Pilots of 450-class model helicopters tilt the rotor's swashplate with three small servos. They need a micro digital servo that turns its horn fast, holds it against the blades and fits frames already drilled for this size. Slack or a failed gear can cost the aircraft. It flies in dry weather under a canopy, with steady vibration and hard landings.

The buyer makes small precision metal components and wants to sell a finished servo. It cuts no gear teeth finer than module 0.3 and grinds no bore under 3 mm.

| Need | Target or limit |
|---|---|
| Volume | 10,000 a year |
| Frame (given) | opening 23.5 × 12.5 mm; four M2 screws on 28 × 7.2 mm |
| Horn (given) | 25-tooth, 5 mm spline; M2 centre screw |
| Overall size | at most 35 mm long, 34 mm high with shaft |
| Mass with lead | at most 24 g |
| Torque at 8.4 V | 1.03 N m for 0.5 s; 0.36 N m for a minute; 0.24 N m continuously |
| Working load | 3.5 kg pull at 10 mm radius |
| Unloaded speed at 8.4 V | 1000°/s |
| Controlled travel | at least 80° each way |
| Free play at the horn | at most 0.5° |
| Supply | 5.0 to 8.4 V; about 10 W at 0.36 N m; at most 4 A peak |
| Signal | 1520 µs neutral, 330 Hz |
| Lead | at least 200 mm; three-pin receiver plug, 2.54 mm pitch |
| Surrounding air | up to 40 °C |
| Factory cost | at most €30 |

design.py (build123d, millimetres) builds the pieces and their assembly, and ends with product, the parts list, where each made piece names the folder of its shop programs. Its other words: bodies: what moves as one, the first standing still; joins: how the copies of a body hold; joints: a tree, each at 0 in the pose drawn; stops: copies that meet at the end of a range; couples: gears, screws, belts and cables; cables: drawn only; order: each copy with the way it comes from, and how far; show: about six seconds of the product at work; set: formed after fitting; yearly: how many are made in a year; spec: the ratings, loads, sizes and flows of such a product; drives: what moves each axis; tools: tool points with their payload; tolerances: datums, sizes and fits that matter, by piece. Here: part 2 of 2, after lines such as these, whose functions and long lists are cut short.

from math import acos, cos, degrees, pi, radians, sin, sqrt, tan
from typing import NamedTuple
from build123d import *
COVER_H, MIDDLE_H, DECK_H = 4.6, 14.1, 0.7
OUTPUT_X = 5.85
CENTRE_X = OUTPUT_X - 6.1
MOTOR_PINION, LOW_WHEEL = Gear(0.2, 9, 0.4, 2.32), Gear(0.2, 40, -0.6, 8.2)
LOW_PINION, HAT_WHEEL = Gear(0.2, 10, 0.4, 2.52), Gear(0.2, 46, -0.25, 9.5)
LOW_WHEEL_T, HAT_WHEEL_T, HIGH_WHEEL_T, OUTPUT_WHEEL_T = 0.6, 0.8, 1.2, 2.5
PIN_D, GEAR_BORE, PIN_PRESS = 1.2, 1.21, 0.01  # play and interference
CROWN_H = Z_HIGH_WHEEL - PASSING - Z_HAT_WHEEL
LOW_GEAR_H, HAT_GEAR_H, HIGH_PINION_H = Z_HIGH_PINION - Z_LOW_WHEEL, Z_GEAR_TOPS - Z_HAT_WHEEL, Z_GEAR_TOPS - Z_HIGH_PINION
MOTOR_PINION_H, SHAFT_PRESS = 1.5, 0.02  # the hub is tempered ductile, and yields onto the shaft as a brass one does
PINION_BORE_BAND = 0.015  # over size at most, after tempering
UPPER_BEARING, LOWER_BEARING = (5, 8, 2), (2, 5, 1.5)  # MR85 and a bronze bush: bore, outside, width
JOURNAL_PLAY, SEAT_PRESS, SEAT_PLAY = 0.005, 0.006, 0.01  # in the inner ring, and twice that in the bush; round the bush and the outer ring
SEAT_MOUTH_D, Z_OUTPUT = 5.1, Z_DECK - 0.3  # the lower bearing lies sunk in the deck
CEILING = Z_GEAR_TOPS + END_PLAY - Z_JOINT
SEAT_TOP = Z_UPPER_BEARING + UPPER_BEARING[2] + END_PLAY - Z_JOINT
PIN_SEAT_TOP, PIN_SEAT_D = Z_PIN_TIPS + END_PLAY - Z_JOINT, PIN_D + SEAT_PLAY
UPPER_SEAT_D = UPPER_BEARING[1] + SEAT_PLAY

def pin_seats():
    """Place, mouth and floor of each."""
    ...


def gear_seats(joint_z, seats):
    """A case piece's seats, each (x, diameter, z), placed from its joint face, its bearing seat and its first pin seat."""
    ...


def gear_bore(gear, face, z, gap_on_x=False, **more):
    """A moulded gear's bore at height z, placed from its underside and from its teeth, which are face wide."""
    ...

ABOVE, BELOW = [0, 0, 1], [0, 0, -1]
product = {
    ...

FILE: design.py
    "order": [
        {"put": ["Middle case-1"]},
        {"put": ["Centre pin-1", "End pin-1"], "from": ABOVE, "travel": 6},
        {"put": ["Lower bush-1"], "from": ABOVE, "travel": 10},
        {"group": "motor", "steps": [{"put": ["Motor can-1", "Motor cap-1", "Motor rotor-1"]}, {"put": ["Motor pinion-1"], "from": ABOVE, "travel": 3}]},
        {"put": ["@motor"], "from": BELOW, "travel": 20},
        {"put": ["Thrust shim-1"], "from": ABOVE, "travel": 8},
        {"put": ["Low gear-1"], "from": ABOVE, "travel": 8},  # pins and teeth are greased
        {"put": ["Thrust shim-2"], "from": ABOVE, "travel": 8},  # after the low gear, whose teeth it overhangs
        {"put": ["Hat gear-1"], "from": ABOVE, "travel": 8},
        {"group": "last stage", "steps": [
            {"put": ["Output gear-1"]},
            {"group": "high gear", "steps": [{"put": ["High pinion-1"]}, {"put": ["High wheel-1"], "from": ABOVE, "travel": 3}]},
            {"put": ["@high gear"], "from": [-1, 0, 0], "travel": 6},
        ]},
        {"put": ["@last stage"], "from": ABOVE, "travel": 11},  # the lower bush's bore is greased first
        {"put": ["Upper bearing outer-1", "Upper bearing inner-1"], "from": ABOVE, "travel": 8},
        {"put": ["Top case-1"], "from": ABOVE, "travel": 14},
        # Potentiometer and lead are soldered to the board beside the case; the lead comes crimped and threaded through the grommet
        {"put": ["Pot case-1", "Pot rotor-1"], "from": BELOW, "travel": 18},  # hub and output are held at mid travel
        {"put": ["Control board-1"], "from": BELOW, "travel": 4},
        {"put": ["Grommet-1"], "from": BELOW, "travel": 6},
        {"put": ["Plug-1"], "from": [0, 1, 0], "travel": 10},
        {"group": "cover", "steps": [{"put": ["Bottom cover-1"]}, {"put": ["Insulating film-1"], "from": ABOVE, "travel": 6}]},
        {"put": ["@cover"], "from": BELOW, "travel": 6},
        {"put": [f"Case screw-{k}" for k in (1, 2, 3, 4)], "from": BELOW, "travel": 23},
    ],
    "show": [
        {"move": {"output": 60}, "seconds": 1.2},
        {"move": {"output": -60}, "seconds": 1.6},
        {"move": {"output": 90}, "seconds": 1.4},
        {"move": {"output": -90}, "seconds": 1.4},
        {"move": {"output": 0}, "seconds": 0.8},
    ],
    "tolerances": {
        "Middle case": gear_seats(MIDDLE_H, [
            (OUTPUT_X, LOWER_BEARING[1] - SEAT_PRESS, Z_OUTPUT - LOWER_BEARING[2] / 2 - COVER_H),
            *[(x, PIN_D - PIN_PRESS, (mouth + floor) / 2 - COVER_H) for x, mouth, floor in pin_seats()],
        ]),
        "Top case": gear_seats(0, [(OUTPUT_X, UPPER_SEAT_D, (CEILING + SEAT_TOP) / 2), (CENTRE_X, PIN_SEAT_D, (CEILING + PIN_SEAT_TOP) / 2)]),
        "Motor pinion": gear_bore(MOTOR_PINION, MOTOR_PINION_H, MOTOR_PINION_H / 2, size=[0, PINION_BORE_BAND]),
        "Low gear": gear_bore(LOW_WHEEL, LOW_WHEEL_T, LOW_GEAR_H / 2, gap_on_x=True),
        "Hat gear": gear_bore(HAT_WHEEL, HAT_WHEEL_T, CROWN_H),
    },
    "spec": {
        "grams": 21.4, "volts": 8.4, "watts": 10,  # 1.2 A at the rated torque
        "loads": [{"joint": "output", "newton_metres": 1.03}],
        "mates": [["Output gear-1", "M2"]],
    },
}
